We build slope-care machines and sell them through dealers to councils, orchards and contractors. They ask for a remote-controlled tracked lawn mower for banks where nobody should walk or ride.

1. Cut 800 mm wide in one pass. The operator sets the cutting height by radio, at least from 40 to 130 mm.
2. Work on 45 degree slopes: across, uphill and downhill, whichever end leads. Reach at least 2.5 km/h on the level.
3. Mow for an hour without refuelling or recharging.
4. Stay within 1,600 mm long, 1,450 mm wide and 850 mm high, and under 400 kg empty, to suit small trailers.
5. Any electric power system is 48 V nominal with a 2 kW supply, which our dealers are equipped to service.
6. Provide a recovery point that accepts a 20 mm rope and a sideways pull of 3 kN.
7. Keep blade tips below 90 m/s, and stop the blades within 5 s of the off command. Stop buttons on the machine must halt travel and blades without relying on software.
8. Hold the radio link at 100 m. Withstand rain, dust, wet clippings and a garden hose.
9. Dealers must be able to do routine service, such as changing blades and tracks, with ordinary hand tools.
10. We plan 300 a year. Factory cost should be near €5,500, so that dealers can sell at about €9,900. Tooling must stay under €15,000.

Our shop assembles, paints, welds, machines and cuts and folds sheet. Regular suppliers offer castings, forgings, mouldings, extrusions, rubber goods, springs, electronics, engines and drives.

**Design reasoning**

**What a 45 degree bank asks**

The mass budget is 300 kg, but adding up the pieces gives an estimate nearer 345 kg. I size the drives for the heavier figure.

- Climbing 45 degrees with a rolling resistance of 0.1 takes 345 × 9.81 × (0.707 + 0.071) = 2,630 N.
- The ground must also offer a grip coefficient of about 1, which only a test on turf can show.
- The cut must pass between the tracks, so their inner edges stand 890 mm apart.

**Power and layout**

| Choice | Taken | Rejected, and why |
|---|---|---|
| Energy | Petrol engine turns the blades and a generator; electric tracks | All battery: an hour at 7 kW is 7 kWh, or 175 kg of lead batteries at 40 Wh/kg. Lithium is lighter but strains the cost aim. |
| Rotors | Two of 410 mm, staggered | One of 800 mm: at 3,600 rpm its tips run at 151 m/s, so it needs a reduction, and a longer deck. |
| Engine position | On the moving deck | On the frame: 60 mm of lift over a 215 mm belt centre skews the belt by 16 degrees. |
| Track reduction | 50:1 | 40:1 gives 2,320 N at rated torque, too little. 60:1 gives 2.2 km/h, too slow. |

The cost aim settles the first row. It also favours bought gearmotors and tracks, and folded sheet that needs no press tools.

Engine and deck sit in the middle. Batteries and controls sit behind a bulkhead at the control end, away from the engine's heat. This puts the centre of gravity about 113 mm toward that end, with a penalty reported below.

**Track drives**

Each side has a 1.5 kW brushless motor, a worm reducer and a spring-applied brake. The sprocket has ten teeth at 72 mm pitch, so 60 rpm gives 43 m/min, or 2.6 km/h.

The track's cords run at a radius of 114.6 mm:

- Rated: 2 × 166 Nm / 0.1146 m = 2,900 N, enough for 45 degrees.
- Peak: 2 × 180 Nm / 0.1146 m = 3,140 N, for short efforts only.

The 50:1 reducers are there for steady work at 45 degrees: 40:1 would give 133 Nm a side, or 2,320 N, enough for only 37 degrees. The rated pull leaves 270 N for the greater friction of a 50:1 worm, so the supplier must confirm its efficiency, and 166 Nm. The controllers' peak is set to 40 A, which holds the shaft at 180 Nm; their full 50 A would give 225 Nm.

At peak the sprocket key carries 180 / 0.0125 = 14.4 kN. Over 28 × 3 mm of flank that is 171 MPa, against a yield of about 250 MPa for EN-GJS-400-15; the hub's drawing must call for that ductile iron or a stronger one. The supplier must still confirm the reducer's bearings for the track's radial load.

Four double rollers per side run in a folded beam. The idler's square stem slides in a tube. Its M16 screw only pushes, so it takes no bending. The idler moves out 15 mm for wear and in 35 mm for a track change.

**Carrying the engine up and down**

The deck hangs from four 140 mm arms. A swing of 25.4 degrees each way gives ±60 mm, or a cut from 30 to 150 mm. Tie bars keep the deck level, and a cross tube joins the two driven levers.

I allow 120 kg for the loaded deck. At the worst end, on a slope that puts the weight square to the arms, the lever ratio is 140 / 101.7 = 1.38. The actuators then need 1,177 × 1.38 = 1,620 N together, against 3,000 N available. The lift uses 99 mm of their 100 mm stroke, which leaves little for misadjustment; the brief's 40 to 130 mm needs only 115 × 90 / 140 = 74 mm.

**Blades and belt**

The rotors overlap by 20 mm across the cut. Equal pulleys keep them at engine speed: 377 rad/s × 0.205 m = 77 m/s.

Swinging blades yield to stones. Each pulls outward with about 0.17 kg × 0.153 m × 377² = 3.7 kN. A hardened sleeve, spigoted into the carrier, takes this load off the screw.

One V-belt drives both spindles through an electric clutch-brake. At full engine torque it pulls 29 / 0.056 = 518 N, and a sprung jockey holds 200 N in the slack run. A belt load of 1.1 kN puts 1.8 kN on a spindle's upper 6205 bearing. With a 14 kN rating, its estimated life is about 2,100 h.

**What 300 a year means for each piece**

| Pieces | Material | Process | What it asks of the shape |
|---|---|---|---|
| Rails, cross members, posts, guides | S235 tube | Sawn, welded | Square cuts; few sections |
| Deck, beams, brackets, levers | S235 | Laser; deck, beams and top-roller brackets folded | Bend relief; pivots reamed after welding |
| Hood, covers, fenders, bulkhead, tray | DC01, 1.5 and 2 mm | Laser, folded | Open folds; separate welded sides |
| Electrics shelf | Aluminium 5052 | Laser, folded | Left bare to spread heat |
| Bottom rollers, idlers, sprockets | Ductile iron | Sand cast, machined | Draft, fillets, turned seats |
| Spindles, axles, pillars | C45 | Turned | Shoulders; tapped ends |
| Spindle housings | S235 | Turned | Bearing seats from both ends |
| Blades | 450 HB wear steel | Laser, folded, ground | Generous bend radius |
| Towing plates | S235 | Laser or plasma, welded | Flat outlines |
| Debris flaps | Natural rubber | Steel-rule die | Flat strip |

Welded mild steel is powder coated. The bores of the sliding guides stay bare and greased.

**Bought parts**

We buy the 452 cc, 11 kW engine, 2 kW generator, clutch, gearmotors, actuators, tracks, bearings, batteries, controllers, radio receiver, beacon and forged hook.

**Electric supply and stopping**

Both drives at rated load draw 72 A, and the generator gives up to 40 A. Four 12 Ah batteries in series supply the other 32 A, nominally for 22 minutes, but only for about half as long at so high a current. Long steep climbs therefore drain them. So the firmware slows such climbs to about half speed. The drives then draw about 72 / 2 = 36 A, which leaves 4 A of the generator's 40 for the 12 V loads; a long climb must show whether the batteries hold.

The main switch and three stop buttons are in series. They feed the contactor, the controllers' enable line and the relays. Opening any of them closes the travel and blade brakes and earths the ignition, without the processor.

Main 48 V leads are 10 mm². Cables pass the bulkhead in rubber grommets, with slack loops to the deck and cover. Tank and engine both ride on the deck, so the fuel hose does not flex with the lift. The antenna stands outside the steel hood.

**Building and servicing**

1. Weld the frame, ream the pivots and coat.
2. Fit the bulkhead, rollers, idlers and gearmotors.
3. Fit the levers, then raise the complete deck unit and add tie bars and actuators.
4. Fit the shelf and electrics; screw the battery tray on from below.
5. Fit fenders, covers, hood and towing gear.
6. Fit sprockets and tracks last, while the nuts under the fenders are already tight.

Blades come off with a hex key and spanner from below. A 1/2 inch drive wrench slackens the cutter belt. With that belt off, one peg removed and the clutch's lead unplugged, the generator belt comes off too. The clutch is harder: it comes out only with the power unit lifted off.

**Check against the brief**

| Need | Verdict |
|---|---|
| 800 mm cut; 40 to 130 mm height | Met: 800 mm; 30 to 150 mm |
| 45 degrees every way | **Missed.** With the control end downhill it tips at 39 to 42 degrees: atan((385 − 113)/322) = 40. The firmware limits tilt to 30 that way. Across, and with the control end uphill, the estimated tipping angle exceeds 50. The engine's oil supply at 45 degrees is to be tested, once its maker has stated the tilt limit; if that is lower, the engine must change. |
| 45 degree climb | Within rated torque, 2,900 N against 2,630 N, if the supplier confirms the reducer; long climbs at about half speed, with the batteries' hold to be tested; grip to be tested |
| 2.5 km/h | Met: 2.6 km/h at rated motor speed, to be timed |
| One hour's mowing | To be tested; 5 L at an assumed 3.5 L/h gives 1.4 h |
| Size | Met: about 1,425 mm with idlers fully out, 1,298 mm wide, 752 mm high; 175 mm of length is left for the longer tracks |
| Under 400 kg | Estimated at 300 to 345 kg; to be weighed |
| 48 V, 2 kW | Met by the generator's rating |
| 20 mm rope | Met: 22.5 mm mouth with the keeper bolt out |
| 3 kN recovery pull | To be proof-pulled; the hook is rated at 1 t |
| Tips below 90 m/s | Met: 77 m/s |
| Blades stop in 5 s | To be tested |
| Stops without software | Met by the series circuit |
| 100 m radio; weather and hose | To be tested. The control bay is open below to cool the motors, so its units are sealed or potted. |
| Hand-tool service | Met for blades, belts, tracks and batteries |
| Cost, price and tooling | Not costed; bought drives, folded sheet and simple castings help, but parts, labour and casting patterns must be priced against €5,500 and €15,000 before release |

Moving the whole battery pack to the idler end would raise the tipping angle only to about 45 degrees, and the pack would stand in the engine's spent cooling air. I keep it behind the bulkhead. Series machines need tracks that bear on the ground further toward the control end, by over 64 mm (272 / tan 39 − 272) plus a margin for braking and the shifted drives, though longer tracks scuff more turf. Until then the 30 degree limit stays.

The model that follows still has the short tracks. For the longer ones, the places of sprockets, gearmotors and front rollers, the number of links and the new centre of gravity have to be worked out.

design.py (build123d, millimetres) builds the pieces and their assembly, and ends with product, the parts list, where each made piece names the folder of its shop programs. Its other words: bodies: what moves as one, the first standing still; joins: how the copies of a body hold; joints: a tree, each at 0 in the pose drawn; stops: copies that meet at the end of a range; loops: pins that close a linkage; couples: gears, screws, belts and cables; followers: pushed along until they touch; springs: their two ends; cables: drawn only; order: each copy with the way it comes from, and how far; show: about six seconds of the product at work; yearly: how many are made in a year; spec: the ratings, loads, sizes and flows of such a product; drives: what moves each axis. Part 1 of 5:

FILE: design.py
"""Remote-controlled tracked slope mower, 800 mm cut. X runs toward the control end, Y across, Z up."""
import math
from functools import cache

from build123d import *


SIDES = (-1, 1)  # near, far
UP, DOWN, FORE, AFT = (0, 0, 1), (0, 0, -1), (1, 0, 0), (-1, 0, 0)
BASE = (Align.CENTER, Align.CENTER, Align.MIN)

# ---- Stock
SKIN_T, PANEL_T, STOUT_T, BLADE_T, PLATE_T, LEVER_T, CHEEK_T = 1.5, 2, 3, 4, 6, 10, 20
WEB_T, MOUNT_T, THRUST_T = 4, 8, 15
TUBE_W, TUBE_H, TUBE_WALL = 30, 50, 3  # frame tube
CLEAR = {3: 3.4, 4: 4.5, 5: 5.5, 6: 6.6, 8: 9, 10: 11, 12: 13, 16: 17.5}  # ISO 273 clearance holes
CLINCH_HOLE = {4: 5.4, 5: 6.4, 6: 8.7}
SHOULDER_THREAD = {10: 13, 12: 16}  # ISO 7379 thread lengths, by the shoulder's diameter
RIVET_HOLE, RIVET_L, RIVET_THREAD = 9, 14, 8  # M6 rivet nuts in the frame's tubes

# ---- Body
HALF = 435  # half the width of hood and control cover
FRONT_X, CREASE_X, HOOD_FRONT_X, HOOD_REAR_X = 655, 513, 365, -565
SEAM_Z, FENDER_Z, BROW_Z, COVER_Z, EAVE_Z, ROOF_Z = 337, 476, 495, 578, 647, 734
HOOD_IN = HALF - SKIN_T
ROOF_X, ROOF_HALF = (-100, -40), 300  # the flat top
ROOF_TAIL = ((HOOD_REAR_X + SKIN_T, 595), (-540, 632))  # the chamfer above the rear wall
ROOF_NOSE_X, ROOF_LAP_Z = HOOD_FRONT_X - 2, 560
ROOF_SLOPE = math.degrees(math.atan2(ROOF_Z - EAVE_Z, ROOF_NOSE_X - ROOF_X[1]))
HIP_X = ROOF_TAIL[1][0] + (EAVE_Z - ROOF_TAIL[1][1]) * (ROOF_X[0] - ROOF_TAIL[1][0]) / (ROOF_Z - ROOF_TAIL[1][1])
ROOF_FACE = Plane((ROOF_X[1], 0, ROOF_Z), x_dir=(1, 0, 0), z_dir=UP).rotated((0, ROOF_SLOPE, 0)).offset(SKIN_T)  # outside of the front slope
OPENING = ((95, 285), (345, 345))  # distance down the slope, half width
HOOD_FLANGE, HOOD_STUD_X, HOOD_STUD_Y, HOOD_STUD_HOLE = 22, (-540, -250, 60, 330), 448, 8  # flush studs, in holes that allow for the welded hood
ANTENNA_AT, ANTENNA_HOLE = (-410, 612), 22
ROOF_SCREWS = ((180, -335), (385, -404))  # hatch switch and its cable clip, on the front slope
SENSOR_X, REED_L, REED_TURN = -55, 56, -69  # the hatch switch reaches out under the opening, where no steel screens it from the magnet
FENDER_X, FENDER_IN, FENDER_OUT, FENDER_LIP, FENDER_BEVEL = (-648, 659), 400, 612, 18, 13
FENDER_SCREW_X = (-520, -300, -20, 250, 560)  # under hood and cover
COVER_R, TOP_SCREW_X, TOP_SCREW_Y = 4, 383, (-401, -292, -100, 100, 292, 401)
SEAM_SCREW_Y, SEAM_SCREW_Z = (-410, -250, 0, 250, 410), 350
EAR_SCREWS, EAR_L = {-1: ((381, 492), (458, 492)), 1: ((415, 495), (490, 495))}, 134  # the far pair lies between the towing cheeks, where a key reaches it
BUTTON_X, BUTTON_Y, BUTTON_HOLE = 447, (-92, 14, 120), 22.3  # IEC 60947-5-1 22 mm holes
SOCKET_AT, SOCKET_HOLE, SIDE_STOP_AT = (415, 534), 30.5, (505, 530)
BEACON_AT, BEACON_PCD, CAGE_PCD = (446, 248), 60, 100
KEY_TAB, BLANK_AT, BLANK_HOLE = (37, 22, -126), (457, 362), 10  # the tab of the main switch's weather cap: length, width, angle; a spare hole and its plug
SKIRT_X, SKIRT_Z, SKIRT_TOP = 668, 172, 366
SKIRT_NOTCH = ((280, SKIRT_Z), (247, 243), (131, 243), (119, 212))  # half of the lower edge

# ---- Hatch, in its own frame: x from the hinge axis, z square to the sheet
HINGE_DOWN, HINGE_LIFT, HATCH_TILT, HATCH_OPEN = 18, 7.5, 6, 188  # it folds back until its handle lies on the roof
HINGE_Y, HINGE_W, LEAF_T, KNUCKLE_R = 187, 55, 2, 4
HATCH_X, HATCH_HALF, CHEEK_H = (5, 350), (275, 371), (7, 38)
LEAF_SCREWS, FOOT_SCREWS = ((26, -17), (20, 0), (26, 17)), ((58, -17), (58, 17))
HANDLE_X, HANDLE_HALF, HANDLE_H = 320, 56, 48
BUFFERS, BUFFER_H, MAGNET_AT = ((338, -279), (338, -135), (338, 135)), 40, (177, -300)
VENT_W = 8
VENT_ROWS = {60: ((-146, -111), (-99, -42), (-32, 87), (97, 146)),
             97: ((-146, -113), (-101, -68), (-57, -18), (-6, 57), (68, 101), (113, 146)),
             252: ((-135, -92), (-83, -42), (-32, -15), (-7, 42))}
VENT_OVALS = (*((172, y, 26, 12) for y in (-110, -55, 0, 55, 110)), (216, -100, 16, 6), (192, 50, 12, 9))
HINGE_FRAME = ROOF_FACE.location * Pos(HINGE_DOWN, 0, HINGE_LIFT)
HATCH_FRAME = HINGE_FRAME * Rot(0, -HATCH_TILT, 0)

# ---- Beacon cage
CAGE_R, CAGE_WIRE, CAGE_H, CAGE_BEND, CAGE_RIBS, CAGE_HOOPS, CAGE_BOSS = 56, 4, 112, 28, 6, (10, 46, 84), 12

# ---- Towing gear on the far fender: outlines as (y, z); the cheeks are plate with square edges
TOW_X, TOW_Y, TOW_BOLT_Y = (372, 540), (458, 575), (480, 548)
TOW_FOOT_Z = FENDER_Z + LEVER_T
TOW_FRONT = ((530, TOW_FOOT_Z, 0), (570, TOW_FOOT_Z, 0), (592, 556, 8), (604, 566, 6), (600, 594, 10), (515, 604, 20), (482, 626, 25), (440, 602, 28), (456, 562, 20))
TOW_REAR = ((460, TOW_FOOT_Z, 0), (520, TOW_FOOT_Z, 0), (560, 546, 15), (680, 546, 20), (682, 592, 20), (598, 606, 8), (578, 636, 20), (480, 646, 20), (440, 650, 26), (438, 585, 20))
TOW_WINDOW, TOW_EYE, TOW_BUFFER, TOW_CROSS, TOW_BOLT = (526, 601, 60, 42), (650, 572), (473, 613), (530, 562), (606, 584)
TOW_LASHING, LASHING_D, TOW_EYE_D = ((528, 584), (545, 506)), 14, 18
TOW_BAR_Y, TOW_BAR_Z, TOW_BAR_W = 576, 546, 32
HOOK_D, HOOK_R, HOOK_REACH, HOOK_TIP, HOOK_TAP = 24, 37, 58, 8, 28  # with the keeper out, a 20 mm rope passes between tip and cheek
HOOK_X, HOOK_Z = TOW_X[1] - CHEEK_T - HOOK_D / 2 - 8, TOW_BAR_Z + CHEEK_T + HOOK_D / 2
KEEPER_Y, KEEPER_D, KEEPER_L = 480, 28, 52
BOW_D, BOW_R, BOW_DEPTH, BOW_Z = 20, 40, 71, 590
BOW_HALF, BOW_Y = (TOW_X[1] - TOW_X[0] - 2 * CHEEK_T - BOW_D) / 2, HALF + 3 + BOW_D / 2  # the control cover lifts off past it

# ---- Frame
RAIL_Y, RAIL_X = 415, (-615, 650)
RAIL_TOP = FENDER_Z - PANEL_T
RAIL_Z, RAIL_IN, RAIL_OUT = RAIL_TOP - TUBE_H / 2, RAIL_Y - TUBE_W / 2, RAIL_Y + TUBE_W / 2
POST_X, POST_FOOT = (-395, HOOD_FRONT_X - TUBE_H / 2), 139
DOUBLER, DOUBLER_X, DOUBLER_Z = (120, 56), (-365, 342), 146  # each outrigger lands on a doubler, and a diaphragm beside it ties the beam's two walls
DIAPHRAGM_X, DIAPHRAGM_H = 309, 77
ARM_X, ARM_L, ARM_TUBE, GUSSET_X = (-480, -60, 456), 160, (30, 20, 2), 17.5
NOSE_X = FRONT_X - SKIN_T - PANEL_T  # front face of the nose member
SHELF_Z = SEAM_SCREW_Z + TUBE_H / 2
MOTOR_PLATE_Y, EARTH_AT = RAIL_OUT - MOUNT_T, (596, 349)
BULKHEAD_SCREW_Y, GUARD_SCREW_Y, GUARD_H, GUARD_SLOTS = (-350, -120, 120, 350), (-350, 0, 350), 170, (41, 19, 100, 10)  # slots: count, pitch, length, width
GUARD_Z = RAIL_TOP - TUBE_W / 2  # the height of the rear guard's screws

# ---- Running gear
TRACK_Y, TRACK_W, TRACK_LINKS = 530, 170, 42  # rubber track 170 x 72 x 42
CORD_IN, CORD_OUT, LUG_H = 9.6, 7.4, 18  # carcass inside and outside of the cords
WINDOW_L, WINDOW_W, HORN_Y, HORN_H = 40, 24, 19, 22
LUG = ((-9, 83), (9, 83), (8, 56), (20, 40), (18, 22), (0, 29), (-18, 22), (-20, 40), (-8, 56))
SPROCKET_AT, SPROCKET_R, SPROCKET_TEETH, TOOTH_H, SPROCKET_T = (535, 243), 105, 10, 18, 16
SPROCKET_HUB_D, SPROCKET_HUB_L, SPROCKET_WEB, LIGHTENING = 56, 44, 9, (6, 63, 38)  # holes: count, radius, diameter
IDLER_AT, IDLER_R, IDLER_RIM, IDLER_WEB, IDLER_HUB_D, DRAFT = (-594, 213), 105, 22, 7, 64, 2
ROLLER_X, ROLLER_Z, ROLLER_R = (-385, -118, 118, 385), 100, 65
ROLLER_W, ROLLER_GAP, ROLLER_WAIST, ROLLER_RIM = 100, 56, 58, 5
WHEEL_BEARING, BEARING_SPAN, WHEEL_BORE = (20, 47, 14), 44, 41  # 6204-2RS
SEAT_GRIP, JOURNAL_GRIP, AXLE_SLIP = 0.016, 0.007, -0.013  # on the diameter: seats N7, spindle journals k5, standing axles g6
END_FLOAT = 0.3  # a bore's shoulders lie closer than its shaft's, so that no clamp force goes through the balls
BEAM_GAP, AXLE_D, AXLE_TAP = 116, 25, 24
TOP_AT, TOP_R, TOP_W, TOP_GAP, TOP_WAIST, TOP_BORE = (18, 312), 40, 84, 54, 34, 26
TOP_BEARING, BRACKET_GAP, TOP_AXLE_D, TOP_TAP = (15, 35, 11), 90, 20, 18  # 6202-2RS
TOP_SPAN = TOP_W - 2 * TOP_BEARING[2]
AXLE_L, TOP_AXLE_L, SPACER_WALL = BEAM_GAP - 1, BRACKET_GAP - 1, 2  # short of the walls, so that the screws clamp spacers and inner rings
BEAM_Z, BEAM_END, CAP_W = 180, 405, 100
BEAM_WINDOWS, BEAM_WINDOW_W = ((-190, -30), (66, 300)), 92  # under the cap, where nothing stands on it
BEAM_EDGE = ((40, 84), (63, 56), (176, 56), (195, 84), (272, 84), (318, 56), (412, 56), (426, 100), (BEAM_END, 165))  # half of the scalloped edge
CAP_Z = BEAM_Z + STOUT_T
GUIDE_X, GUIDE_W, GUIDE_WALL, STEM_W, STEM_L = (-392, -200), 60, 4, 50, 186
WEAR_STRIP = (178, 30, 1.5)  # one under the stem and one beside it leave 0.5 of play in the guide
GUIDE_Z = CAP_Z + GUIDE_W / 2
FORK_X, FORK_Z, TAKE_UP = -430, (186, 262), (-15, 35)  # the idler goes out as the track wears, and in to change it
ADJUSTER_D, ADJUSTER_NECK, ADJUSTER_THREAD, ADJUSTER_L = 16, 13, 90, 110  # it runs in the guide cap, and its tip only pushes on the stem
ADJUSTER_X, ADJUSTER_FLATS = FORK_X + STEM_L + PLATE_T, (10, 12)  # flats: across, long

# ---- Gearmotors: size 063 worm gearbox, 50:1
GEAR_RATIO, GEAR_Y, WORM_OFFSET, GEAR_TOP = 50, 325, 63, 95
GEAR_BOLTS, GEAR_NOSE, SHAFT_D, KEY_W, KEY_H, KEY_SEAT = 53, 80, 25, 8, 7, 4  # key DIN 6885 8 x 7
MOTOR_R, MOTOR_L, BRAKE_L = 55, 180, 48
MOTOR_BOX, MOTOR_LEADS = (75, 24), (120, 132, 144, 156)  # the terminal box's reach and width; heights of the three phases and of the sensor and brake lead
WASHER_D, END_TAP, SPROCKET_KEY_L, KEYWAY_OVER = 36, 24, 36, KEY_H - KEY_SEAT + 0.3  # keys carry the torque; the end bolts only keep the hubs on

# ---- Deck at its middle height
CUT_Z, LIFT = 90, 60  # cut from 30 to 150
DECK_X, DECK_HALF, DECK_Z, DECK_SKIRT = (-345, 285), 417, 163, 82  # steel all round, to 9 below the blades
DECK_RIB_X, DECK_RIB_H, STRINGER_LAP = -185, 45, 10
HANGER_RIB_H, HANGER_RIB_KNEE = 230, 45
FLAP_T, FLAP_H, FLAP_HALF, FLAP_EDGE, FLAP_CORNER, FLAP_SCREW_Y, FLAP_SCREW_Z = 4, 65, 410, 12, 4, (-360, -120, 120, 360), 118  # 16 hangs free, half the way to the blades
SPINDLES, ROTOR_R = ((50, 195), (-110, -195)), 205
CRANK_AT, GENERATOR_AT = (140, 0), (150, -250)
BLADE_PIVOT, BLADE_W, BLADE_LEAD, BLADE_BEVEL, BLADE_WING = 115, 50, 30, 25, 15  # the pivot lies behind the middle, in line with the centre of mass
BLADE_LAND, SLEEVE_D, SLEEVE_L, SLEEVE_BORE, SLEEVE_SINK = 0.4, 20, 4.5, 10.5, 22.4  # countersunk for ISO 10642 M10
SLEEVE_HEAD, SLEEVE_SPIGOT = (35, 3.5), (16, 5)  # the spigot takes the blade's pull and its blows off the screw
CARRIER_Z = CUT_Z + BLADE_T + 0.25
HUB_L, HUB_D, HUB_SPIGOT, HUB_NOSE = 32, 50, 40, 37
SPINDLE_BEARING, SPINDLE_SPAN, SPINDLE_COLLAR = (25, 52, 15), 25, 30  # 6205-2RS
HOUSING_Z, HOUSING_L = CARRIER_Z + HUB_L, SPINDLE_SPAN + 2 * SPINDLE_BEARING[2]
HOUSING_D, HOUSING_BORE, HOUSING_FLANGE, HOUSING_FLANGE_T, HOUSING_PCD = 62, 46, 99, 6, 82  # steel, which grows with the bearings' rings
SPINDLE_L, KEY_L = HOUSING_L + 2 * HUB_L - 2, 22
BELT_Z, BELT_B, PULLEY_R = 200, (17, 11), 56  # B section: width, depth; radius at the belt's back
CHARGE_Z, BELT_A, CHARGE_R = 274, (13, 8), 52  # A section
ARM_PIVOT, ARM_ANGLE, JOCKEY_ARM, SPRING_ARM, JOCKEY_R, ARM_SWING = (-80, -110), 30, 110, 160, 40, 10
ARM_W, SPRING_L, SPRING_FREE, SPRING_D, SPRING_WIRE, SPRING_COILS, LUG_W = 40, 222, 169, 22, 3.2, 40, 18  # 213 N, for 200 N in the belt's slack run
SPRING_EYE, JOCKEY_H = ARM_W / 2 - 9, 35  # the hole in the arm; the length of the pulley's core
ARM_RETURN, SQUARE_AT, SQUARE_W = 12, (38, 60), 12.8  # degrees to the stop that catches it without a belt; radius, angle and size of the hole for a 1/2 inch square drive
PILLAR_PAD, PILLAR_D, PILLAR_L, PILLAR_TAP, PILLAR_Y = (56, 60), 25, 122, 28, 150  # the pads lead the engine's load into the front wall and the rib
PILLARS = [*((DECK_X[1] - 2 * STOUT_T - PILLAR_PAD[0] / 2, s * PILLAR_Y) for s in SIDES), *((DECK_RIB_X + (PLATE_T + PILLAR_PAD[0]) / 2, y) for y in (-60, 90))]
ENGINE_Z, ENGINE_BOLTS, CRANK_D, CRANK_KEY = DECK_Z + MOUNT_T + PILLAR_L + PLATE_T, 90, 25.4, 6.35  # 1 inch shaft, 1/4 inch key
ENGINE_PLATE = ((-175, -85), (35, -140), (35, -285), (100, -305), (200, -305), (265, -285), (285, -170), (285, 170), (200, 305), (20, 305), (20, 165), (-175, 115))
ENGINE_WINDOW = ((-150, -20), (5, -50), (5, 70), (-150, 50))
PEG_R, PEG, PEG_PLAY = 128, (10.5, 20, 45), 1.5  # the clutch's torque tab floats on its peg, which comes out to change the generator belt
PIPE_AT, PIPE_D, PIPE_WALL, PIPE_L, PIPE_GAP = (-435, 80, 35), 30, 1.5, 360, 15  # from the muffler's flange, out past the rear guard
PIPE_FLANGE, PIPE_SCREWS, GASKET_T = (86, 44), 62, 1.5
TANK_AT, TANK, TANK_SCREWS, GENERATOR_EARS = (110, 250), (200, 130, 210), (140, 80), 88

# ---- Lift
PIVOT_X, LIFT_ARM, TIE_R, PUSH_R, CROSS_R = (-440, 100), 140, 60, 115, 150
LIFT_ANGLE = math.degrees(math.asin(LIFT / LIFT_ARM))
BOSS_D, BOSS_COLLAR, BOSS_SHANK, BOSS_PILOT, BOSS_RELIEF = 25, 6, 20, (12, 15), (12.6, 2)  # the pilot takes the pin's bending off its thread; the reamer runs out in the relief
PIN_D, BUSH_D, BUSH_FLANGE, BUSH_L, BUSH_GRIP = 12, 16, 2, 9.5, 0.04
PIVOT_L, LINK_L, TIE_L, LINK_PLAY = 50, 12, 10, 1  # shoulders of the pins; the play takes up the welded deck's scatter
LEVER_Y, LEVER_HUB_D, LEVER_HUB_L, CROSS_D, LINK_BOSS_D = 373, 28, 28.5, 25, 24
SHIM = (12.1, 18, 2)  # chosen at assembly, 0 to 4 at each pivot, to suit the welded frame and levers
LEVER_IN, LEVER_OUT = LEVER_Y - LEVER_T / 2, LEVER_Y + LEVER_T / 2
HANGER_Y = LEVER_IN - PLATE_T - LINK_PLAY - BUSH_FLANGE - PLATE_T / 2
ACTUATOR_L, EYE_W = 310, 12
ACTUATOR_X, ACTUATOR_Y, ACTUATOR_Z = PIVOT_X[0] + ACTUATOR_L, LEVER_OUT + EYE_W / 2, RAIL_Z + PUSH_R

# ---- Electrics
TRAY_Z, TRAY_HALF, TRAY_SCREW_X, TRAY_SCREW_Y = 250, 268, 383, (-230, 0, 230)  # the tray is screwed on from below, and comes down with batteries, fuses and sockets
BATTERY, BATTERY_X, BATTERY_PITCH, BATTERY_PLAY, CLAMP_Y = (151, 98, 95), 485, 100, 2, 260  # room for cases 2 over size
PAD, PAD_PRESSED, CLAMP_SLEEVE = (36, 496, 10), 6.5, (12, 2.5)  # the sleeves stop the clamp with its foam squeezed by a third
CUSHION = (60, 30, 3)  # foam pads on the cases fill that room, squeezed by a third
CLAMP_Z = TRAY_Z + BATTERY[2] + PAD_PRESSED
PACK_X, PACK_FUSE_Y, PACK_SOCKET_Y, PACK_SOCKET, PACK_PLUG = 594, 215, 60, (58, 36, 20), (26, 32, 26)
SHELF_HALF, SHELF_SCREW_Z, SHELF_NOSE_Y = 265, 395, 130
SHELF_TOP, BULKHEAD_X = SHELF_Z + PANEL_T, HOOD_FRONT_X + PANEL_T
CONTROLLER_AT, CONTROLLER, CONTROLLER_SCREWS = (520, 200), (150, 110, 48), (166, 80)
CONTROLLER_IN, CONTROLLER_OUT = ((-60, 0), (-60, -30)), ((60, 44), (60, 22), (60, 0), (60, -22), (60, -44))  # plus, minus; three phases, sensors and brake, commands
SHUNT_AT, CHARGE_FUSE_AT, CONTACTOR_AT, LOW_FUSE_AT, RECEIVER_AT = ((440, y) for y in (-115, -70, 0, 70, 115))
RECTIFIER_AT, CONVERTER_AT, MODULE = (-80, 515), (80, 515), (110, 70, 34)
POWER_EARS, RECEIVER_EARS, MODULE_EARS = 76, 62, MODULE[0] + 16
RECTIFIER_STUDS, CONVERTER_STUDS = ((-42, 0), (42, -22), (42, 22), (42, 0)), ((-42, -22), (-42, 22), (42, -22), (42, 22), (-42, 0))
LEAD_CLIP_X, LEAD_CLIP_T, LEAD_CLIP_EYE = FENDER_SCREW_X[2:4], 1, (10, 4)  # P-clips under the fender's screws
BOX_AT, BOX, BOX_WALL, BOX_CORNER, BOX_FEET, LID_SCREWS = (561, 0), (148, 238, 60), 6, 18, (80, 254), (136, 226)
SEAL, SEAL_GROOVE, LID_HOLE, LID_PLUG_H = 3, 2, 16.2, 40  # the lid squeezes the foam seal by a third
BOARD, BOARD_T, BOARD_CORNER, BOARD_HOLES, BOARD_PROPS, BOARD_Z = (120, 210), 1.6, 3, (72, 198), ((0, 20), (-56, -38), (56, -38)), 10
PLUGS = {**{name: (-48, y) for name, y in (("near lift", -86), ("far lift", -60), ("clutch", -22), ("supply", 8), ("engine", 56), ("stop", 86))},  # on the board, and in the lid above it
         **{name: (48, 26 * k - 91) for k, name in enumerate(("near drive", "hatch", "heat", "receiver", "beacon", "contactor", "servos", "far drive"))}}
SIGNAL_PITCH, POWER_PITCH, SUPPLY_PITCH = 2.5, 3.96, 7.2  # pins of the JST XH, JST VH and XT60 plugs
GROMMET_Y, GROMMET_Z, GROMMET_HOLE = (-232, -185, 185, 232), 515, 32
BULKHEAD_GROMMETS = [(y, GROMMET_Z) for y in GROMMET_Y]


# ======== Shapes that recur ========

def at(x, y, z, way=UP, along=None):
    """A place whose own z points along way, and whose own x lies along along."""
    return Plane((x, y, z), x_dir=along or ((0, 1, 0) if way[0] else FORE), z_dir=way).location


def upright(x, y, z):
    """A place for a plate or wheel that stands lengthwise: its x is X, its y is Z."""
    return at(x, y, z, (0, -1, 0))


def across(x, y, z):
    """A place whose own x lies across the mower."""
    return at(x, y, z, UP, (0, 1, 0))


def polar(r, degrees, centre=(0, 0)):
    return centre[0] + r * math.cos(math.radians(degrees)), centre[1] + r * math.sin(math.radians(degrees))


def grid(a, b, centre=(0, 0)):
    return [(centre[0] + i * a / 2, centre[1] + j * b / 2) for i in SIDES for j in SIDES]


def ears(centre, span):
    return [(centre[0] + s * span / 2, centre[1]) for s in SIDES]


def outline(points, r=0):
    """A flat face through (x, y) or (x, y, corner radius)."""
    face = Face(Wire.make_polygon([p[:2] for p in points]))
    for p in points:
        if radius := p[2] if len(p) > 2 else r:
            face = face.fillet_2d(radius, [min(face.vertices(), key=lambda v: math.dist((v.X, v.Y), p[:2]))])
    return face if face.normal_at().Z > 0 else -face


def strip(points, t, r):
    """The section of a bent sheet: one face runs through the points, the metal lies to their left, r is the inside radius."""
    ways = [(Vector(*b) - Vector(*a)).normalized() for a, b in zip(points, points[1:])]
    right, left = [], []
    for p, a, b in zip(points, [ways[0], *ways], [*ways, ways[-1]]):
        turn, mitre = a.cross(b).Z, Vector(-a.Y - b.Y, a.X + b.X) * (t / (1 + a.dot(b)))
        radii = (0, 0) if abs(turn) < 1e-6 else (r + t, r) if turn > 0 else (r, r + t)
        right.append((*p, radii[0]))
        left.append((p[0] + mitre.X, p[1] + mitre.Y, radii[1]))
    return outline(right + left[::-1])


def bend(sheet, a, b, angle, t, r=None):
    """Adds a bend (inside radius r, or t) at the edge a to b of the sheet that lies on this plane, to the right of the edge.
    A positive angle folds up. Gives the flange's plane: x runs from a to b, y away from the bend."""
    a, b, n = sheet.from_local_coords(a), sheet.from_local_coords(b), sheet.z_dir
    centre = t + (r or t) if angle > 0 else -(r or t)
    axis = Axis(a + n * centre, (b - a) * angle)
    add(Solid.revolve(Face(Wire.make_polygon([a, b, b + n * t, a + n * t])), abs(angle), axis))
    normal = n.rotate(Axis((0, 0, 0), axis.direction), abs(angle))
    return Plane(axis.position - normal * centre, x_dir=b - a, z_dir=normal)


def holes(plane, points, d, depth=4, mode=Mode.SUBTRACT):
    """Round holes through the wall that lies within depth of the plane."""
    extrude([plane * Pos(*p) * Face(Wire.make_circle(d / 2)) for p in points], depth, both=True, mode=mode)


def rod(d, a, b, mode=Mode.ADD):
    """A cylinder from point a to point b."""
    way = Vector(b) - Vector(a)
    add(Solid.make_cylinder(d / 2, way.length, Plane(a, z_dir=way)), mode=mode)


def block(a, b, mode=Mode.ADD):
    """A box between two corners."""
    add(Solid.make_box(*(abs(q - p) for p, q in zip(a, b)), Plane(tuple(map(min, a, b)))), mode=mode)


def turned(profile, mode=Mode.ADD):
    """Revolves (radius, z) or (radius, z, corner radius) about z."""
    revolve(Plane.XZ * outline(profile), Axis.Z, mode=mode)


def both_ends(half):
    """A profile that is symmetric about z = 0, from its upper half."""
    return [*half, *((p[0], -p[1], *p[2:]) for p in reversed(half))]


def box_tube(x0, x1, w=TUBE_W, h=TUBE_H, wall=TUBE_WALL):
    """A length of rectangular tube along x."""
    outer, inner = outline(grid(w, h)[:2] + grid(w, h)[:1:-1], 1.5 * wall), grid(w - 2 * wall, h - 2 * wall)
    ring = Face(outer.outer_wire(), [outline(inner[:2] + inner[:1:-1], 0.5 * wall).outer_wire()])
    extrude(Plane.YZ.offset(x0) * ring, x1 - x0, dir=FORE)


def keyway(z0, z1, d=SHAFT_D, w=KEY_W, over=KEYWAY_OVER):
    """The keyway of a hub, toward +x."""
    block((0, -w / 2, z0), (d / 2 + over, w / 2, z1), Mode.SUBTRACT)


def key_seat(z, length, d=SHAFT_D):
    """A round-ended key seat in a shaft, toward +x."""
    with BuildSketch(Plane.YZ.offset(d / 2 - KEY_SEAT)) as seat:
        with Locations((0, z)):
            SlotOverall(length, KEY_W, rotation=90)
    extrude(seat.sketch, KEY_H, mode=Mode.SUBTRACT)


def belt_line(wheels):
    """The closed line round wheels (x, y, r), counter-clockwise; a negative r presses on the belt's back."""
    spans = []
    for (x0, y0, r0), (x1, y1, r1) in zip(wheels, wheels[1:] + wheels[:1]):
        out = math.degrees(math.atan2(y1 - y0, x1 - x0) - math.asin((r1 - r0) / math.hypot(x1 - x0, y1 - y0))) - 90
        spans.append((polar(r0, out, (x0, y0)), polar(r1, out, (x1, y1))))
    edges = []
    for (a, b), (c, _) in zip(spans, spans[1:] + spans[:1]):
        edges += [Edge.make_line(a, b), Edge.make_tangent_arc(b, Vector(*b) - Vector(*a), c)]
    return edges


def v_groove(r, z, belt):
    """Cuts a 40 degree groove whose belt has its back at radius r."""
    half, depth, flank = belt[0] / 2, belt[1] + 3, math.tan(math.radians(20))
    turned([(r + 3, z - half - 3 * flank), (r + 3, z + half + 3 * flank), (r - depth, z + half - depth * flank), (r - depth, z - half + depth * flank)], Mode.SUBTRACT)


def v_belt(wheels, belt):
    edges, (w, depth) = belt_line(wheels), belt
    narrow = w / 2 - depth * math.tan(math.radians(20))
    start = Plane(edges[0] @ 0, x_dir=Vector(UP).cross(edges[0] % 0), z_dir=edges[0] % 0)
    with BuildPart() as part:
        sweep(start * outline([(0, -w / 2), (depth, -narrow), (depth, narrow), (0, w / 2)]), Wire(edges))
    return part.part


# ======== Standard parts ========

def hexagon(af, z, h, mode=Mode.ADD):
    extrude(Pos(0, 0, z) * outline([polar(af / math.sqrt(3), 60 * k) for k in range(6)]), h, mode=mode)


def shank(d, length):
    turned([(0, 0), (d / 2, 0), (d / 2, 0.1 * d - length), (0.4 * d, -length), (0, -length)])


@cache
def make_socket_screw(d, length):
    head, key = {3: (5.5, 2.5), 4: (7, 3), 5: (8.5, 4), 6: (10, 5), 8: (13, 6), 10: (16, 8), 12: (18, 10)}[d]
    with BuildPart() as part:
        turned([(0, 0), (head / 2, 0), (head / 2, 0.9 * d), (head / 2 - 0.09 * d, d), (0, d)])
        hexagon(key, 0.45 * d, d, Mode.SUBTRACT)
        shank(d, length)
    return part.part


@cache
def make_button_screw(d, length):
    head, key = {4: (7.6, 2.5), 5: (9.5, 3), 6: (10.5, 4)}[d]
    with BuildPart() as part:
        turned([(0, 0), (head / 2, 0), (head / 2, 0.08 * d), (0.45 * head, 0.22 * d), (0.2 * head, 0.55 * d), (0, 0.55 * d)])
        hexagon(key, 0.2 * d, d, Mode.SUBTRACT)
        shank(d, length)
    return part.part


@cache
def make_sunk_screw(d, length):
    """ISO 10642: the length takes in the head, whose face is z = 0."""
    with BuildPart() as part:
        turned([(0, 0), (1.12 * d, 0), (d / 2, -0.62 * d), (0, -0.62 * d)])
        shank(d, length)
        hexagon(0.6 * d, -0.38 * d, d, Mode.SUBTRACT)
    return part.part


FLATS = {4: 7, 5: 8, 6: 10, 8: 13, 10: 16, 11.1: 16, 12: 18, 16: 24}


@cache
def make_hex_bolt(d, length):
    with BuildPart() as part:
        hexagon(FLATS[d], 0, {8: 5.3, 10: 6.4, 11.1: 7, 12: 7.5, 16: 10}[d])
        shank(d, length)
    return part.part


@cache
def make_nut(d, insert=True):
    h, top = {4: (3.2, 5), 5: (4.7, 6.2), 6: (5.2, 7), 8: (6.8, 9.2), 10: (8.4, 11.4), 12: (10.8, 14.4), 16: (14.8, 19.6)}[d]
    with BuildPart() as part:
        hexagon(FLATS[d], 0, h)
        if insert:
            turned([(0, h), (0.47 * FLATS[d], h), (0.4 * FLATS[d], top), (0, top)])
        holes(Plane.XY, [(0, 0)], d, 20)
    return part.part


@cache
def make_flange_nut(d):
    """DIN 6926, with a nylon insert."""
    flange, rim, h, top = {6: (14.2, 1.1, 5.7, 9.1), 10: (21.8, 1.5, 9.6, 13.5)}[d]
    with BuildPart() as part:
        turned([(0, 0), (flange / 2, 0), (flange / 2, rim), (0.47 * FLATS[d], 2 * rim), (0.47 * FLATS[d], h), (0.4 * FLATS[d], top), (0, top)])
        hexagon(FLATS[d], 0, h)
        holes(Plane.XY, [(0, 0)], d, 20)
    return part.part


@cache
def make_crush_sleeve():
    return ring(10.5, 20, TUBE_W - 2 * TUBE_WALL)


def ring(bore, outside, h):
    with BuildPart() as part:
        Cylinder(outside / 2, h, align=BASE)
        Hole(bore / 2)
    return part.part


WASHERS = {6: (6.4, 12, 1.6), 8: (8.4, 16, 1.6), 10: (10.5, 20, 2), 12: (13, 24, 2.5)}


@cache
def make_washer(d):
    return ring(*WASHERS[d])


@cache
def make_inner_ring(size):
    bore, land, h = size[0] / 2, size[0] / 2 + 0.16 * (size[1] - size[0]), size[2]
    with BuildPart() as part:
        turned([(bore, 0, 0.6), (land, 0), (land, h), (bore, h, 0.6)])
    return part.part


@cache
def make_outer_ring(size):
    """With its balls and its two recessed seals."""
    lip, land, seat, h = size[0] / 2 + 0.16 * (size[1] - size[0]) + 0.05, size[1] / 2 - 0.13 * (size[1] - size[0]), size[1] / 2, size[2]
    with BuildPart() as part:
        turned([(seat, 0, 0.6), (land, 0), (land, 0.6), (lip, 0.6), (lip, h - 0.6), (land, h - 0.6), (land, h), (seat, h, 0.6)])
    return part.part


@cache
def make_clinch_nut(d):
    body, h = {4: (7.9, 2), 5: (8.7, 2), 6: (11, 4)}[d]
    with BuildPart() as part:
        turned([(d / 2, -0.9), (CLINCH_HOLE[d] / 2, -0.9), (CLINCH_HOLE[d] / 2, 0), (body / 2, 0), (body / 2, h), (d / 2, h)])
    return part.part


@cache
def make_rivet_nut():
    """Its thin countersunk rim, and the bulge that forms behind the wall, are left off"""
    with BuildPart() as part:
        turned([(3.2, 0), (RIVET_HOLE / 2, 0), (RIVET_HOLE / 2, 0.5 - RIVET_L), (RIVET_HOLE / 2 - 0.5, -RIVET_L), (3, -RIVET_L), (3, RIVET_THREAD - RIVET_L), (3.2, RIVET_THREAD - RIVET_L)])
    return part.part


@cache
def make_stud():
    with BuildPart() as part:
        turned([(0, 0), (3, 0), (3, 13.4), (2.4, 14), (0, 14)])
    return part.part


@cache
def make_shoulder_screw(d, length):
    """ISO 7379: the shoulder, ground to f9, stands on z = 0, and the thread points down."""
    r = d / 2 - 0.02
    with BuildPart() as part:
        turned([(0, 0), (r - 0.4, 0), (r, 0.4), (r, length), (d / 2 + 3, length), (d / 2 + 3, length + 7), (d / 2 + 2, length + 8), (0, length + 8)])
        hexagon(d / 2, length + 4, 5, Mode.SUBTRACT)
        shank(d - 2, SHOULDER_THREAD[d])
    return part.part


@cache
def make_bush():
    with BuildPart() as part:
        bore, seat = PIN_D / 2 + 0.02, (BUSH_D + BUSH_GRIP) / 2
        turned([(bore, 0), (11, 0), (11, BUSH_FLANGE), (seat, BUSH_FLANGE), (seat, BUSH_L - 0.5), (seat - 0.3, BUSH_L), (bore, BUSH_L)])
    return part.part


@cache
def make_key(length=KEY_L, w=KEY_W, h=KEY_H):
    """DIN 6885 A; it lies along z and stands on x = 0."""
    with BuildPart() as part:
        with BuildSketch(Plane.YZ):
            SlotOverall(length, w, rotation=90)
        extrude(amount=h)
    return part.part


@cache
def make_grommet():
    with BuildPart() as part:
        r = GROMMET_HOLE / 2
        turned([(r - 3, -2), (r + 0.5, -2), (r + 1.5, 0), (r, 0), (r, PANEL_T), (r + 4, PANEL_T), (r + 4, PANEL_T + 3), (r - 3, PANEL_T + 3)])
    return part.part


# ======== Hood, hatch, covers and fenders ========

BEACON_POINTS, CAGE_POINTS = ([polar(pcd / 2, 120 * k + turn) for k in range(3)] for pcd, turn in ((BEACON_PCD, 0), (CAGE_PCD, 30)))


@cache
def make_hood_roof():
    """Rear wall, roof and front wall in one fold; the hips are welded to the sides and ground."""
    profile = [(ROOF_TAIL[0][0], FENDER_Z + 1), *ROOF_TAIL, (ROOF_X[0], ROOF_Z), (ROOF_X[1], ROOF_Z), (ROOF_NOSE_X, EAVE_Z), (ROOF_NOSE_X, ROOF_LAP_Z)]
    plan = [(HOOD_REAR_X - 5, HOOD_IN), (HIP_X, HOOD_IN), (ROOF_X[0], ROOF_HALF), (ROOF_X[1], ROOF_HALF), (ROOF_NOSE_X - 2, HOOD_IN - 0.6), (HOOD_FRONT_X + 5, HOOD_IN - 0.6)]
    with BuildPart() as part:
        extrude(Plane.XZ * strip(profile, SKIN_T, SKIN_T), HOOD_IN, both=True)
        extrude(outline(plan + [(x, -y) for x, y in reversed(plan)]), ROOF_Z + 10, mode=Mode.INTERSECT)
        extrude(ROOF_FACE * outline([*OPENING, *((x, -y) for x, y in reversed(OPENING))], 10), 4, both=True, mode=Mode.SUBTRACT)
        holes(ROOF_FACE, [(HINGE_DOWN + x, s * HINGE_Y + y) for s in SIDES for x, y in FOOT_SCREWS], CLINCH_HOLE[4])
        holes(ROOF_FACE, ROOF_SCREWS, CLEAR[4])
        holes(Plane.XY.offset(ROOF_Z), [(SENSOR_X, 0)], CLEAR[4])
        holes(Plane.YZ.offset(ROOF_NOSE_X), [ANTENNA_AT], ANTENNA_HOLE)
    return part.part


@cache
def make_near_hood_side():
    lean = math.degrees(math.atan2(HOOD_IN - ROOF_HALF, ROOF_Z - EAVE_Z))
    setback, slope = SKIN_T * math.tan(math.radians(lean / 2)), math.hypot(HOOD_IN - ROOF_HALF, ROOF_Z - EAVE_Z)
    wall, foot, top = Plane.XZ.offset(HOOD_IN), FENDER_Z + 2 * SKIN_T, EAVE_Z - setback
    x0, x1 = ROOF_TAIL[0][0], ROOF_NOSE_X
    with BuildPart() as part:
        extrude(wall * outline([(x0, foot), (x1, foot), (x1, top), (HIP_X, top), *reversed(ROOF_TAIL)]), SKIN_T)
        facet = bend(wall, (HIP_X + 4, top), (x1 - 4, top), -lean, SKIN_T)
        run = [x - HIP_X - 4 for x in (HIP_X + 4, x1 - 4, ROOF_X[1], ROOF_X[0])]
        extrude(facet * outline([(run[0], 0), (run[1], 0), (run[2], slope - setback), (run[3], slope - setback)]), SKIN_T)
        flange = bend(wall, (x1, foot), (x0, foot), 90, SKIN_T)
        extrude(flange * outline([(0, 0, 0), (x1 - x0, 0, 0), (x1 - x0, HOOD_FLANGE, 4), (0, HOOD_FLANGE, 4)]), SKIN_T)
        holes(Plane.XY.offset(FENDER_Z), [(x, -HOOD_STUD_Y) for x in HOOD_STUD_X], 6)
    return part.part


@cache
def make_far_hood_side():
    return mirror(make_near_hood_side(), Plane.XZ)


@cache
def make_hatch():
    """A scoop: the open mouth under its free edge feeds the engine's fan."""
    sheet = Plane.XY.offset(-LEAF_T - SKIN_T)
    (x0, x1), (y0, y1) = HATCH_X, (y - 2 * SKIN_T for y in HATCH_HALF)
    start = (x0 + (x1 - x0) / 10, y0 + (y1 - y0) / 10)
    length = math.dist(start, (x1, y1))
    with BuildPart() as part:
        with BuildSketch(sheet):
            Polygon((x0, -y0), (x1, -y1), (x1, y1), (x0, y0), align=None)
            for x, row in VENT_ROWS.items():
                for a, b in row:
                    with Locations((x, (a + b) / 2)):
                        RectangleRounded(VENT_W, b - a, 2, mode=Mode.SUBTRACT)
            for x, y, long, wide in VENT_OVALS:
                with Locations((x, y)):
                    SlotOverall(long, wide, mode=Mode.SUBTRACT)
        extrude(amount=SKIN_T)
        for a, b, heights in ((start, (x1, y1), CHEEK_H), ((x1, -y1), (start[0], -start[1]), CHEEK_H[::-1])):
            cheek = bend(sheet, a, b, -90, SKIN_T)
            extrude(cheek * outline([(0, 0), (length, 0), (length, heights[1] - SKIN_T), (0, heights[0] - SKIN_T)]), SKIN_T)
        holes(sheet, [(x, s * HINGE_Y + y) for s in SIDES for x, y in LEAF_SCREWS], CLINCH_HOLE[4])
        holes(sheet, [(HANDLE_X, s * HANDLE_HALF) for s in SIDES], CLEAR[6])
        holes(sheet, [*BUFFERS, MAGNET_AT], CLEAR[5])
    return part.part


@cache
def make_hinge_foot():
    """The fixed half of a friction hinge, with its pin."""
    half = HINGE_W / 2
    with BuildPart() as part:
        block((-KNUCKLE_R, -half, -HINGE_LIFT), (68, half, LEAF_T - HINGE_LIFT))
        for s in SIDES:
            rod(2 * KNUCKLE_R, (0, s * 14, 0), (0, s * half, 0))
            block((-3, s * 14, -HINGE_LIFT), (1, s * half, 0))
        rod(4, (0, -half, 0), (0, half, 0))
        holes(Plane.XY, FOOT_SCREWS, CLEAR[4], 10)
    return part.part


@cache
def make_hinge_leaf():
    half = HINGE_W / 2
    with BuildPart() as part:
        extrude(outline([(1, -13.8, 0), (4.4, -13.8, 0), (4.4, -half, 0), (42, -half, 3), (42, half, 3), (4.4, half, 0), (4.4, 13.8, 0), (1, 13.8, 0)]), -LEAF_T)
        rod(2 * KNUCKLE_R, (0, -13.8, 0), (0, 13.8, 0))
        rod(4.04, (0, -half, 0), (0, half, 0), Mode.SUBTRACT)
        holes(Plane.XY, LEAF_SCREWS, CLEAR[4])
    return part.part


@cache
def make_handle():
    y = HANDLE_HALF + 5
    with BuildPart() as part:
        extrude(Plane.YZ * strip([(y, 0), (y, HANDLE_H), (-y, HANDLE_H), (-y, 0)], 10, 6), 12, both=True)
        fillet([e for e in part.edges() if abs(abs(e.center().X) - 12) < 0.01 and e.center().Z > 1], 2)
        holes(Plane.XY, [(0, s * HANDLE_HALF) for s in SIDES], 6, 14)
    return part.part


@cache
def make_buffer(d=16, h=BUFFER_H, thread=5):
    """A rubber buffer with a tapped insert in its foot."""
    with BuildPart() as part:
        turned([(thread / 2, 0), (d / 2, 0), (d / 2, h, d / 4), (0, h), (0, 12), (thread / 2, 12)])
    return part.part


COVER_PROFILE = [(FRONT_X, SEAM_Z + PANEL_T), (FRONT_X, BROW_Z), (CREASE_X, COVER_Z), (HOOD_FRONT_X + 0.5, COVER_Z)]


@cache
def make_control_cover():
    top = Plane.XY.offset(COVER_Z)
    with BuildPart() as part:
        extrude(Plane.XZ * strip(COVER_PROFILE, SKIN_T, COVER_R), HALF, both=True)
        holes(top, [(TOP_SCREW_X, y) for y in TOP_SCREW_Y], CLEAR[6])
        holes(top, [(BUTTON_X, y) for y in BUTTON_Y], BUTTON_HOLE)
        holes(top, [BEACON_AT], 14)
        holes(top, [BLANK_AT], BLANK_HOLE)
        holes(top * Pos(*BEACON_AT), BEACON_POINTS, CLEAR[5])
        holes(top * Pos(*BEACON_AT), CAGE_POINTS, CLINCH_HOLE[4])
        holes(Plane.YZ.offset(FRONT_X), [(y, SEAM_SCREW_Z) for y in SEAM_SCREW_Y], CLEAR[6])
    return part.part


def cover_side(s, fittings):
    slope = math.atan2(COVER_Z - BROW_Z, FRONT_X - CREASE_X)
    x, z = FRONT_X - SKIN_T, COVER_Z - SKIN_T
    corners = [(COVER_PROFILE[3][0], FENDER_Z + 0.5, 0), (x, FENDER_Z + 0.5, 0), (x, BROW_Z - SKIN_T * math.tan(math.pi / 4 - slope / 2), COVER_R),
               (CREASE_X - SKIN_T * math.tan(slope / 2), z, COVER_R), (COVER_PROFILE[3][0], z, 0)]
    with BuildPart() as part:
        extrude(outline(corners), SKIN_T / 2, both=True)
        holes(Plane.XY, EAR_SCREWS[s], CLEAR[5])
        for place, d in fittings:
            holes(Plane.XY, [place], d)
    return part.part


@cache
def make_near_cover_side():
    return cover_side(-1, [(SOCKET_AT, SOCKET_HOLE), (SIDE_STOP_AT, BUTTON_HOLE)])


@cache
def make_far_cover_side():
    return cover_side(1, [])


@cache
def make_skirt():
    edge = [(y, z) for y, z in SKIRT_NOTCH] + [(-y, z) for y, z in reversed(SKIRT_NOTCH)]
    profile = [(SKIRT_X, SKIRT_Z), (SKIRT_X, SEAM_Z), (NOSE_X + PANEL_T, SEAM_Z), (NOSE_X + PANEL_T, SKIRT_TOP)]
    with BuildPart() as part:
        extrude(Plane.XZ * strip(profile, PANEL_T, PANEL_T), HALF, both=True)
        extrude(Plane.YZ.offset(SKIRT_X) * outline([(edge[0][0], SKIRT_Z - 5), *edge, (edge[-1][0], SKIRT_Z - 5)]), 4, both=True, mode=Mode.SUBTRACT)
        holes(Plane.YZ.offset(NOSE_X), [(y, SEAM_SCREW_Z) for y in SEAM_SCREW_Y], CLEAR[6])
    return part.part


def fender(s, extra=()):
    """The side lip runs on past both ends and closes the corners."""
    sheet, out, inner = Plane.XY.offset(RAIL_TOP), FENDER_OUT - 2 * PANEL_T, HALF + 3
    (x0, x1), rear_in, over = FENDER_X, inner + 32, PANEL_T - 0.2
    plan = [(x0, out), (x1, out), (x1, inner), (NOSE_X - 7, inner), (NOSE_X - 7, FENDER_IN), (RAIL_X[0], FENDER_IN), (RAIL_X[0], inner), (x0, rear_in)]
    corner = [(0, 0, 0), (0, 1, 0), (7, 1, 0), (14, 8, 0), (14, FENDER_LIP + 4, 2)]
    with BuildPart() as part:
        extrude(sheet * outline([(x, s * y) for x, y in plan]), PANEL_T)
        lip = bend(sheet, *[(x0 + 1, s * out), (x1 - 1, s * out)][::s], -90, PANEL_T)
        extrude(lip * outline([*((x1 - x0 - 2 + u, v, r) for u, v, r in corner), *((-u, v, r) for u, v, r in reversed(corner))]), PANEL_T)
        for x, y in ((x1, inner), (x0, rear_in)):
            a, b = sorted([(x, s * y), (x, s * out)], reverse=x > 0)
            wide = out - y
            u0, u1 = (-over, wide) if s * x > 0 else (0, wide + over)
            bevel = bend(sheet, a, b, -45, PANEL_T)
            extrude(bevel * outline([(0, 0), (wide, 0), *[(u1, 2)] * (u1 > wide), (u1, FENDER_BEVEL), (u0, FENDER_BEVEL), *[(u0, 2)] * (u0 < 0)]), PANEL_T)
            drop = bend(bevel, (u0, FENDER_BEVEL), (u1, FENDER_BEVEL), -45, PANEL_T)
            extrude(drop * outline([(0, 0, 0), (u1 - u0, 0, 0), (u1 - u0, FENDER_LIP - 4, 2), (0, FENDER_LIP - 4, 2)]), PANEL_T)
        holes(sheet, [(x, s * RAIL_Y) for x in FENDER_SCREW_X], CLEAR[6])
        holes(sheet, [(x, s * HOOD_STUD_Y) for x in HOOD_STUD_X], HOOD_STUD_HOLE)
        if extra:
            holes(sheet, extra, CLEAR[10])
    return part.part


@cache
def make_near_fender():
    return fender(-1)


@cache
def make_far_fender():
    return fender(1, [(ARM_X[2], y) for y in TOW_BOLT_Y])

@cache
def make_rear_guard():
    """A slotted guard behind the muffler; the tail pipe rises and falls in its notch"""
    (count, pitch, long, wide), foot = GUARD_SLOTS, 14 - GUARD_H
    notch, top = PIPE_D / 2 + PIPE_GAP, ENGINE_Z + PIPE_AT[2] + LIFT - GUARD_Z
    slots = [y for y in ((k - count // 2) * pitch for k in range(count)) if abs(y + PIPE_AT[1]) > notch + wide]
    with BuildPart() as part:
        with BuildSketch():
            with Locations((0, 14 - GUARD_H / 2)):
                RectangleRounded(2 * RAIL_OUT, GUARD_H, 10)
            with Locations([(y, 4 - GUARD_H / 2) for y in slots]):
                SlotOverall(long, wide, rotation=90, mode=Mode.SUBTRACT)
            with Locations((-PIPE_AT[1], foot)):
                SlotCenterToCenter(2 * (top - foot), 2 * notch, rotation=90, mode=Mode.SUBTRACT)
        extrude(amount=SKIN_T)
        holes(Plane.XY, [(y, 0) for y in GUARD_SCREW_Y], CLEAR[6])
        for a, b in ((RAIL_IN, notch - PIPE_AT[1]), (-notch - PIPE_AT[1], -RAIL_IN)):
            lip = bend(Plane.XY, (a, foot), (b, foot), -90, SKIN_T)
            extrude(lip * outline([(0, 0, 0), (a - b, 0, 0), (a - b, 15, 3), (0, 15, 3)]), SKIN_T)
    return part.part


# ======== Beacon, buttons and fittings: z = 0 is the outside of the panel ========

@cache
def make_beacon_base():
    with BuildPart() as part:
        turned([(0, -8), (6, -8), (6, 0), (45, 0), (45, 32), (40, 32), (40, 16), (12, 16), (12, 70), (0, 70)])
        holes(Plane.XY, BEACON_POINTS, 5, 12)
    return part.part


@cache
def make_beacon_lens():
    ribs = [p for z in range(42, 78, 6) for p in ((44 - (z - 42) / 18, z), (42.8 - (z - 42) / 18, z + 4))]
    with BuildPart() as part:
        turned([(40, 32), (45, 32), (45, 39), *ribs, (42, 78), (39, 100, 16), (0, 102), (0, 99), (36, 97, 13), (39, 78)])
    return part.part


@cache
def make_cage_ring():
    with BuildPart() as part:
        Cylinder(CAGE_R + 7, PANEL_T, align=BASE)
        Hole(45.5)
        holes(Plane.XY, CAGE_POINTS, CLEAR[4])
    return part.part


@cache
def make_cage_rib():
    with BuildPart() as part:
        with BuildLine(Plane.XZ):
            FilletPolyline((CAGE_R, 0), (CAGE_R, CAGE_H), (CAGE_BOSS / 2, CAGE_H), radius=CAGE_BEND)
        with BuildSketch():
            with Locations((CAGE_R, 0)):
                Circle(CAGE_WIRE / 2)
        sweep()
    return part.part


@cache
def make_cage_hoop():
    with BuildPart() as part:
        Torus(CAGE_R + CAGE_WIRE, CAGE_WIRE / 2)
    return part.part


@cache
def make_cage_boss():
    with BuildPart() as part:
        Cylinder(CAGE_BOSS / 2, 6)
    return part.part


@cache
def make_switch_body(bezel=19, collar=11, high=12, poles=1):
    """Bezel, collar, threaded barrel and contacts of a 22 mm panel switch."""
    with BuildPart() as part:
        turned([(0, high), (collar, high), (collar, 4), (bezel - 2, 2.5), (bezel, 0), (11, 0), (11, -16), (9.5, -16), (9.5, -36), (0, -36)])
        for k in range(2 * poles):
            x, y = polar(5, 180 * k / poles)
            rod(5, (x, y, -36), (x, y, -40))
    return part.part


@cache
def make_key_switch():
    long, wide, angle = KEY_TAB
    with BuildPart() as part:
        add(make_switch_body(19, 12, 5, 2))
        extrude(Rot(0, 0, angle) * outline([(12, -wide / 2, 0), (long, -wide / 2, 3), (long, wide / 2, 3), (12, wide / 2, 0)]), 1.5)
    return part.part


@cache
def make_blanking_plug():
    with BuildPart() as part:
        r = BLANK_HOLE / 2
        turned([(0, 2), (r + 1, 1.6), (r + 3, 0), (r, 0), (r, -SKIN_T), (r + 0.5, -SKIN_T), (r - 0.5, -5), (r - 1.5, -5), (r - 1.5, 0), (0, 0)])
    return part.part


@cache
def make_ring_nut(d):
    with BuildPart() as part:
        hexagon(d + 5, 0, 5)
        Hole(d / 2)
    return part.part


@cache
def make_switch_cap(d, h):
    with BuildPart() as part:
        turned([(0, 0), (d / 2 - 3, 0), (d / 2, 2), (d / 2, h, 2.5), (0, h + 1)])
    return part.part


@cache
def make_charge_socket():
    with BuildPart() as part:
        turned([(0, 18), (12, 18), (13, 16), (20, 16, 2), (21, 5), (27, 4), (27, 0), (15, 0), (15, -14), (13, -14), (13, -28), (0, -28)])
        for angle in (0, 130):
            rod(11, (*polar(23, angle), 0), (*polar(23, angle), 14))
    return part.part


@cache
def make_antenna():
    """It snaps into the hood, since the receiver sits inside steel."""
    with BuildPart() as part:
        r = ANTENNA_HOLE / 2
        turned([(0, -2), (9, -2), (10, 4), (14, 4), (16, 0), (r, 0), (r, -SKIN_T), (r + 1.5, -SKIN_T), (r - 1, -6), (0, -6)])
    return part.part


# ======== Towing gear ========

@cache
def make_tow_base():
    with BuildPart() as part:
        with BuildSketch():
            with Locations((sum(TOW_X) / 2, sum(TOW_Y) / 2)):
                RectangleRounded(TOW_X[1] - TOW_X[0], TOW_Y[1] - TOW_Y[0], 3)
        extrude(amount=LEVER_T)
        holes(Plane.XY, [(ARM_X[2], y) for y in TOW_BOLT_Y], CLEAR[10], LEVER_T)
    return part.part


@cache
def make_front_tow_cheek():
    with BuildPart() as part:
        extrude(outline(TOW_FRONT), CHEEK_T)
        holes(Plane.XY, [TOW_CROSS], 12, CHEEK_T)
        holes(Plane.XY, TOW_LASHING, LASHING_D, CHEEK_T)
    return part.part


@cache
def make_rear_tow_cheek():
    with BuildPart() as part:
        with BuildSketch():
            add(outline(TOW_REAR))
            with Locations(TOW_WINDOW[:2]):
                RectangleRounded(*TOW_WINDOW[2:], 8, mode=Mode.SUBTRACT)
        extrude(amount=CHEEK_T)
        holes(Plane.XY, [TOW_CROSS], CLEAR[12], CHEEK_T)
        holes(Plane.XY, [TOW_EYE], TOW_EYE_D, CHEEK_T)
        holes(Plane.XY, [TOW_BUFFER], 6, CHEEK_T)
        holes(Plane.XY, [TOW_BOLT], 10, CHEEK_T)
    return part.part


@cache
def make_tow_bar():
    with BuildPart() as part:
        block((TOW_X[0] + CHEEK_T, -TOW_BAR_W / 2, 0), (TOW_X[1] - CHEEK_T, TOW_BAR_W / 2, CHEEK_T))
        holes(Plane.XY, [(HOOK_X, 0)], 16, CHEEK_T)
    return part.part


@cache
def make_tow_bow():
    with BuildPart() as part:
        with BuildLine():
            FilletPolyline((-BOW_HALF, BOW_DEPTH), (-BOW_HALF, 0), (BOW_HALF, 0), (BOW_HALF, BOW_DEPTH), radius=BOW_R)
        with BuildSketch(Plane.XZ.offset(-BOW_DEPTH)):
            with Locations((-BOW_HALF, 0)):
                Circle(BOW_D / 2)
        sweep()
    return part.part


@cache
def make_tow_hook():
    """A forged hook: its eye is at the origin, its tip is tapped for the keeper."""
    with BuildPart() as part:
        with BuildLine():
            Line((0, 0), (0, HOOK_REACH))
            ThreePointArc((0, HOOK_REACH), (HOOK_R, HOOK_REACH + HOOK_R), (2 * HOOK_R, HOOK_REACH))
            Line((2 * HOOK_R, HOOK_REACH), (2 * HOOK_R, HOOK_TIP))
        with BuildSketch(Plane.XZ):
            Circle(HOOK_D / 2 - 0.5)
        sweep()
        Cylinder(HOOK_D / 2 + 4, HOOK_D)
        Hole(CLEAR[16] / 2)
        rod(10, (2 * HOOK_R, HOOK_TIP, 0), (2 * HOOK_R, HOOK_TIP + HOOK_TAP, 0), Mode.SUBTRACT)
    return part.part


@cache
def make_keeper_post():
    with BuildPart() as part:
        rod(KEEPER_D, (0, 0, 0), (KEEPER_L, 0, 0))
        holes(Plane.XZ, [(HOOK_X + 2 * HOOK_R - TOW_X[1], 0)], CLEAR[10], KEEPER_D)
    return part.part


@cache
def make_tow_buffer():
    with BuildPart() as part:
        turned([(3.3, 0), (18, 0), (18, 14, 4), (3.3, 14)])
    return part.part


# ======== Frame ========

@cache
def make_side_rail():
    with BuildPart() as part:
        box_tube(*RAIL_X)
        holes(Plane.XZ, [(x, 0) for x in PIVOT_X], BOSS_SHANK, TUBE_W)
        holes(Plane.XY.offset(TUBE_H / 2), [(x, 0) for x in FENDER_SCREW_X], RIVET_HOLE)
    return part.part


@cache
def make_front_cross_member():
    with BuildPart() as part:
        box_tube(-RAIL_IN, RAIL_IN)
        holes(Plane.XZ.offset(TUBE_W / 2), [(y, 0) for y in BULKHEAD_SCREW_Y], RIVET_HOLE)
    return part.part


@cache
def make_rear_cross_member():
    """Square tube as deep as the rails, so that its top and bottom walls run on into theirs"""
    with BuildPart() as part:
        box_tube(-RAIL_IN, RAIL_IN, TUBE_H, TUBE_H)
        holes(Plane.XZ.offset(-TUBE_H / 2), [(y, GUARD_Z - RAIL_Z) for y in GUARD_SCREW_Y], RIVET_HOLE)
    return part.part


@cache
def make_nose_member():
    with BuildPart() as part:
        box_tube(-MOTOR_PLATE_Y, MOTOR_PLATE_Y)
        holes(Plane.XZ.offset(TUBE_W / 2), [(y, 0) for y in SEAM_SCREW_Y], RIVET_HOLE)
        holes(Plane.XY.offset(-TUBE_H / 2), [(y, 0) for y in TRAY_SCREW_Y[::2]], RIVET_HOLE)
        holes(Plane.XY.offset(TUBE_H / 2), [(s * SHELF_NOSE_Y, 0) for s in SIDES], RIVET_HOLE)
    return part.part


POST_L, OUTRIGGER_L = RAIL_TOP - TUBE_H - POST_FOOT, TRACK_Y - BEAM_GAP / 2 - STOUT_T - PLATE_T - RAIL_OUT


@cache
def make_post():
    with BuildPart() as part:
        box_tube(0, POST_L)
    return part.part


@cache
def make_outrigger():
    with BuildPart() as part:
        box_tube(0, OUTRIGGER_L, TUBE_H, TUBE_W)
    return part.part


@cache
def make_doubler():
    with BuildPart() as part:
        with BuildSketch():
            RectangleRounded(*DOUBLER, 4)
        extrude(amount=PLATE_T / 2, both=True)
    return part.part


@cache
def make_diaphragm():
    """Its upper corners are cut back for the beam's bends."""
    half = [(BEAM_GAP / 2, -DIAPHRAGM_H), (BEAM_GAP / 2, -5), (BEAM_GAP / 2 - 5, 0)]
    with BuildPart() as part:
        extrude(outline([*half, *((-y, z) for y, z in reversed(half))]), WEB_T / 2, both=True)
    return part.part


@cache
def make_fender_arm():
    with BuildPart() as part:
        box_tube(0, ARM_L, *ARM_TUBE)
    return part.part


@cache
def make_tow_arm():
    """The fender arm that carries the towing gear."""
    with BuildPart() as part:
        box_tube(0, ARM_L, TUBE_H, TUBE_W)
        holes(Plane.XY, [(y - RAIL_OUT, 0) for y in TOW_BOLT_Y], CLEAR[10], TUBE_W)
    return part.part


@cache
def make_arm_gusset():
    """A pair of them braces the arm that carries the towing gear."""
    with BuildPart() as part:
        extrude(outline([(0, 0, 0), (110, 0, 0), (110, 8, 3), (10, 40, 3), (0, 40, 0)]), PLATE_T / 2, both=True)
    return part.part
